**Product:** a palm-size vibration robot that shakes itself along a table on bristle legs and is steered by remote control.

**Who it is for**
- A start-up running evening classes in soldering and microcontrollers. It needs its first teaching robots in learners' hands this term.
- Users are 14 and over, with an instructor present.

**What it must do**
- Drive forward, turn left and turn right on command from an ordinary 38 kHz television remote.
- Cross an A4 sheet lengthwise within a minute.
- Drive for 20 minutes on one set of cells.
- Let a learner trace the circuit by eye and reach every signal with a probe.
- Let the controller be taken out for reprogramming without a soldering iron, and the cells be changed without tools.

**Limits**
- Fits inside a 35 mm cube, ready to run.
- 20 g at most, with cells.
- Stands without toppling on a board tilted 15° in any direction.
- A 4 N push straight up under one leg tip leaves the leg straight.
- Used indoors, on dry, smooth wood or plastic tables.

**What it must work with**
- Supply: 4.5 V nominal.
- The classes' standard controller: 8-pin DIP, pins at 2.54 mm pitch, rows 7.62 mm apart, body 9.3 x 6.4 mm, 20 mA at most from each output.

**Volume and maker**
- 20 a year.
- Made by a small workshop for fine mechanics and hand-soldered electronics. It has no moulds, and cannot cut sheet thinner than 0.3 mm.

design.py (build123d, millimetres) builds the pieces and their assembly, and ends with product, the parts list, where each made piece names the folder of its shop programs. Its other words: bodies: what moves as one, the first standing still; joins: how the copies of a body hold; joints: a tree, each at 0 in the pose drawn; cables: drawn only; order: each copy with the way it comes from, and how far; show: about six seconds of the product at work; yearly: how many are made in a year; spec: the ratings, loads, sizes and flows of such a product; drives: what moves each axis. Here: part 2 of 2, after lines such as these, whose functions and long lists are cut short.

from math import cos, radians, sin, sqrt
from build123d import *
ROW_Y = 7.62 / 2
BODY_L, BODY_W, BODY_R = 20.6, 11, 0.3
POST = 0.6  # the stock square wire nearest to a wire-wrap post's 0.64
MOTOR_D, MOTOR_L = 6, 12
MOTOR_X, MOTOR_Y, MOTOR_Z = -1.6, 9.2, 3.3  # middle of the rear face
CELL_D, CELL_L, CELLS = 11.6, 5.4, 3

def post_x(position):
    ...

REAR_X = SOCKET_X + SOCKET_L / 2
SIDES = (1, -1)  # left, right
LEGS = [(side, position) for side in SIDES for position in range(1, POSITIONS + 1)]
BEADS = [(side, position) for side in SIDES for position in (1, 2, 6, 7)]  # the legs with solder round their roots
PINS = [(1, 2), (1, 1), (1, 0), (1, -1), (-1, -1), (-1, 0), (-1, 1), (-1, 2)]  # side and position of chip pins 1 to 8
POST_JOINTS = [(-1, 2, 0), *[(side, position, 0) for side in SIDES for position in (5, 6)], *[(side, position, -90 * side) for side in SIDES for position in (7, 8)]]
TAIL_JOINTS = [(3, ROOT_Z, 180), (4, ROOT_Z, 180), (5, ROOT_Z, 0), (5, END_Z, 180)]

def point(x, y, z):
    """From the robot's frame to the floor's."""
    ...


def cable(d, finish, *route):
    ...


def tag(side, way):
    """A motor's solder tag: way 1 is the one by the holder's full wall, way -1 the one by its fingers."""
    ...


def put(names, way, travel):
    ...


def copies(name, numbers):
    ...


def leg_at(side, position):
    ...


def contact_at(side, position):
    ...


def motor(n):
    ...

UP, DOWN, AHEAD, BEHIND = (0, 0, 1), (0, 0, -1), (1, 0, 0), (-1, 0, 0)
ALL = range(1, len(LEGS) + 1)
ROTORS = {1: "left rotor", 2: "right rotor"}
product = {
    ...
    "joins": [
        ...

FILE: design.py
        *[[f"Chip contact-{n}", contact_at(*pin), "clamp"] for n, pin in enumerate(PINS, 1) if pin in LEGS],
        *[[f"Chip contact-{pin}", f"Chip lead-{n}", "clamp"] for n, pin in enumerate((2, 3, 6, 7), 1)],
        *[[f"Chip contact-{pin}", f"Chip end lead-{n}", "clamp"] for n, pin in enumerate((1, 4, 5, 8), 1)],
        # A motor comes with its weight swaged on, and with its can shut in the holder
        *[[f"Weight-{n}", f"Motor shaft-{n}", "crimp"] for n in ROTORS],
        # All glue is instant glue
        ["Deck-1", "Chassis-1", "glue"], ["Chip socket-1", "Deck-1", "glue"], ["Rear terminal-1", "Chip socket-1", "glue"],
        *[[f"Motor holder-{n}", body, "glue"] for n in ROTORS for body in ("Deck-1", "Chassis-1")],
        # The front terminal is glued only behind the bar, where its hooks press on the glue; its foot bears on the chassis, and its plate is free to flex
        ["Front terminal-1", "Deck-1", "glue"],
        ["Cell cradle-1", "Deck-1", "glue"],
        *[[f"Cell-{n}", "Cell cradle-1", "snap"] for n in range(1, CELLS + 1)],
        *[[f"Solder bead-{n}", leg_at(*leg), "solder"] for n, leg in enumerate(BEADS, 1)],
        *[[f"Post joint-{n}", leg_at(side, k), "solder"] for n, (side, k, way) in enumerate(POST_JOINTS, 1)],
        *[[f"Tail joint-{n}", f"Chip contact-{pin}", "solder"] for n, (pin, z, way) in enumerate(TAIL_JOINTS, 1)],
        *[[one, other, "solder"] for one, others in {
            "Pin link-1": ["Chip contact-3", "Chip contact-5"],
            "Left output wire-1": ["Chip contact-5", leg_at(1, 5)],
            "Right output wire-1": ["Chip contact-6", leg_at(-1, 1), leg_at(-1, 5)],
            "Ground wire-1": [leg_at(-1, 2), "Cross wire-1"],
            "Cross wire-1": [leg_at(1, 6), leg_at(-1, 6), "Pull down front lead-1"],
            "Leg link-1": [leg_at(1, 7), leg_at(1, 8)],
            "Leg link-2": [leg_at(-1, 7), leg_at(-1, 8)],
            "Pull down rear lead-1": [leg_at(1, 1)],
            "Filter left lead-1": [leg_at(1, 2)],
            "Supply wire-1": ["Filter right lead-1", "Receiver supply lead-1"],
            "Signal wire-1": ["Chip contact-4", "Receiver output lead-1"],
            "Receiver ground lead-1": ["Rear terminal-1", "Capacitor pad-1"],
            "Receiver supply lead-1": ["Capacitor pad-2"],
            "Series resistor lead-1": [contact_at(1, 8)], "Series resistor lead-2": [contact_at(1, 5)],
            "Series resistor lead-3": [contact_at(-1, 8)], "Series resistor lead-4": [contact_at(-1, 5)],
            "Diode lead A-1": [contact_at(1, 7)], "Diode lead B-1": [contact_at(1, 6)],
            "Diode lead A-2": [contact_at(-1, 6)], "Diode lead B-2": [contact_at(-1, 7)],
        }.items() for other in others],
    ],
    # Each rotor turns without end, but one way only
    "joints": [{"name": name, "type": "hinge", "on": "frame", "moves": name, "at": point(MOTOR_X + MOTOR_L, side * MOTOR_Y, MOTOR_Z), "axis": [1, 0, 0]} for side, name in zip(SIDES, ROTORS.values())],
    # 2 mN m/A, in a circuit of 136 ohm with resistor, outputs and cells: 33 mA stalled, 22 mA at 7000 rpm.
    # Each weight, 0.65 g mm, then shakes with 0.35 N, over twice the robot's own weight; with 0.2 N or more on cells run down to 3.8 V
    "drives": [{"joint": name, "by": [f"Motor can-{n}", f"Motor shaft-{n}"], "rated": 0.00004, "peak": 0.000065, "speed": 42000} for n, name in ROTORS.items()],
    # Supply: three LR44 cells, 4.5 V, 70 mA at most. They are snapped into the cradle; taking the front one out switches off.
    #   The front terminal's finger is bent aside by 2.4 mm and presses with 2.2 N; on the shortest cells, 5.0 mm, with 1.1 N.
    #   There is no fuse: the cells' own resistance limits a short. The legs are live, so the floor must not conduct.
    #   Plus: front terminal, brown wire, left leg 2, chip pin 1. Minus: rear terminal, short wire through the hole, right leg 2, pin 8, ground wire, both legs 6.
    # Left motor, 33 mA at most: pins 3 and 5 (20 mA each), left leg 5, 82 ohm, legs 8 and 7, red lead; black lead to leg 6.
    # Right motor: the same from pins 6 and 7; its leads change places at the end cap, so that it turns the other way.
    #   A diode lies across each motor, cathode at position 7.
    # Receiver, 1.5 mA: plus through 200 ohm, smoothed by 4.7 uF; ground on the rear terminal; output to pin 4. Pin 2 is held low by 33 kilohm.
    "cables": [
        # plus and minus
        cable(1.1, "#6b4130 plastic", (BODY_L / 2 + 0.1, 0, -0.3), (8.5, 0.1, -0.7), (6.5, 0, -0.65), (3.1, 0.2, -0.65), (-0.3, 0.8, -0.65), (-3.6, 1.8, -0.65), (post_x(2), ROW_Y - POST, -0.7)),
        cable(0.8, "#3d261e plastic", (REAR_X, 0, 5.8), (-5.7, 0.3, 4.6), (-6.4, 0.55, 2.2), (-6.6, -0.5, 0), (-6.7, -2, -0.6), (post_x(2), POST / 2 - ROW_Y, -0.6)),
        # left motor, as sold: red on the tag by the fingers
        cable(0.55, "black plastic", tag(1, 1), (-4, 10.2, 1.2), (-4.7, 11.6, 0.3), (-3.8, 12.8, -0.7), (-2.2, 13.1, -1.3), (-0.2, 12.2, -1.6), (1.7, 9.7, -1.6), (2.8, 6.7, -1.2), (post_x(6), ROW_Y + POST / 2, -0.8)),
        cable(0.55, "#c8182d plastic", tag(1, -1), (-3.8, 9.4, 4.4), (-4, 11.8, 2.6), (-1.8, 13.6, 1), (1.4, 14.4, -0.3), (4.1, 13.6, -1.2), (6.3, 11.6, -1.7), (7, 9.2, -1.7), (6.6, 6.7, -1.3), (post_x(7), ROW_Y + POST / 2, -0.8)),
        # right motor, poled the other way before it is glued on: red on the tag by the full wall
        cable(0.55, "black plastic", tag(-1, -1), (-3.3, -9.6, 2.6), (-3.7, -11.1, 2.7), (-3.1, -12.4, 2), (-1.6, -13, 0.4), (0.3, -12.8, -0.5), (2.3, -11.2, -0.7), (3.2, -8.4, -0.7), (post_x(6), -ROW_Y - POST / 2, -0.7)),
        cable(0.55, "#c8182d plastic", tag(-1, 1), (-2.5, -10.2, 3.7), (-3, -10.5, 1.8), (-2.6, -11.4, 0.1), (-0.8, -12.7, -0.8), (1.2, -13, -1.2), (3.8, -12, -1.5), (5.8, -10, -1.6), (6.6, -7.4, -1.4), (post_x(7), -ROW_Y - POST / 2, -0.8)),
    ],
    # Each terminal has its wire soldered on before it is glued; the other ends and the motors' leads are soldered before the bus wires
    "order": [
        {"put": ["Chassis-1"]},
        *[{"group": f"leg {n}", "steps": [{"put": [f"Leg clip-{n}"]}, put([leg_at(*LEGS[n - 1])], DOWN, 3)]} for n in ALL],
        *[put([f"@leg {n}"], DOWN, 5) for n in ALL],
        put(["Deck-1", *copies("Deck contact", ALL)], UP, 5),
        put(["Chip socket-1", *copies("Chip contact", range(1, len(PINS) + 1))], UP, 5),
        put(["Rear terminal-1"], UP, 8),
        put(["Front terminal-1"], UP, 8),
        *[put(motor(n), (0, side, 0), 8) for n, side in enumerate(SIDES, 1)],
        # Solder is drawn as it sets, and comes from the iron's side
        put(copies("Solder bead", range(1, len(BEADS) + 1)), DOWN, 10),
        put(copies("Leg link", (1, 2)), DOWN, 10),
        put(["Pin link-1"], DOWN, 18),
        put(["Left output wire-1"], DOWN, 18),
        put(["Right output wire-1"], DOWN, 18),
        put(["Cross wire-1"], DOWN, 10),
        put(["Ground wire-1"], DOWN, 10),
        put(copies("Post joint", range(1, len(POST_JOINTS) + 1)), DOWN, 10),
        put(["Pull down resistor-1", "Pull down rear lead-1", "Pull down front lead-1"], DOWN, 10),
        put(["Filter resistor-1", "Filter left lead-1", "Filter right lead-1"], DOWN, 10),
        *[put([f"Diode-{n}", f"Diode lead A-{n}", f"Diode lead B-{n}"], UP, 6) for n in ROTORS],
        *[put([f"Series resistor-{n}", *copies("Series resistor lead", (2 * n - 1, 2 * n))], UP, 6) for n in ROTORS],
        put(["Cell cradle-1"], UP, 10),
        # The chip is programmed beforehand, on a board of its own
        put(["Chip-1", *copies("Chip lead", range(1, 5)), *copies("Chip end lead", range(1, 5))], UP, 8),
        put(["Receiver-1", "Receiver supply lead-1", "Receiver ground lead-1", "Receiver output lead-1"], UP, 8),
        put(["Capacitor-1", *copies("Capacitor pad", (1, 2))], UP, 6),
        put(["Supply wire-1"], BEHIND, 14),
        put(["Signal wire-1"], BEHIND, 14),
        put(copies("Tail joint", range(1, len(TAIL_JOINTS) + 1)), DOWN, 4),
        # Plus forward; the last one lands on the finger's lead-in, and pushes it aside
        *[put([f"Cell-{n}"], UP, 14) for n in range(1, CELLS + 1)],
    ],
    "show": [
        {"move": {"left rotor": 1440, "right rotor": -1440}, "seconds": 2, "steady": True},
        {"move": {"left rotor": 2520}, "seconds": 1.3, "steady": True},
        {"move": {"right rotor": -2520}, "seconds": 1.3, "steady": True},
        {"move": {"left rotor": 3600, "right rotor": -3600}, "seconds": 1.4, "steady": True},
    ],
    "spec": {"size": [31, 24, None], "grams": 14, "volts": 4.5},
}
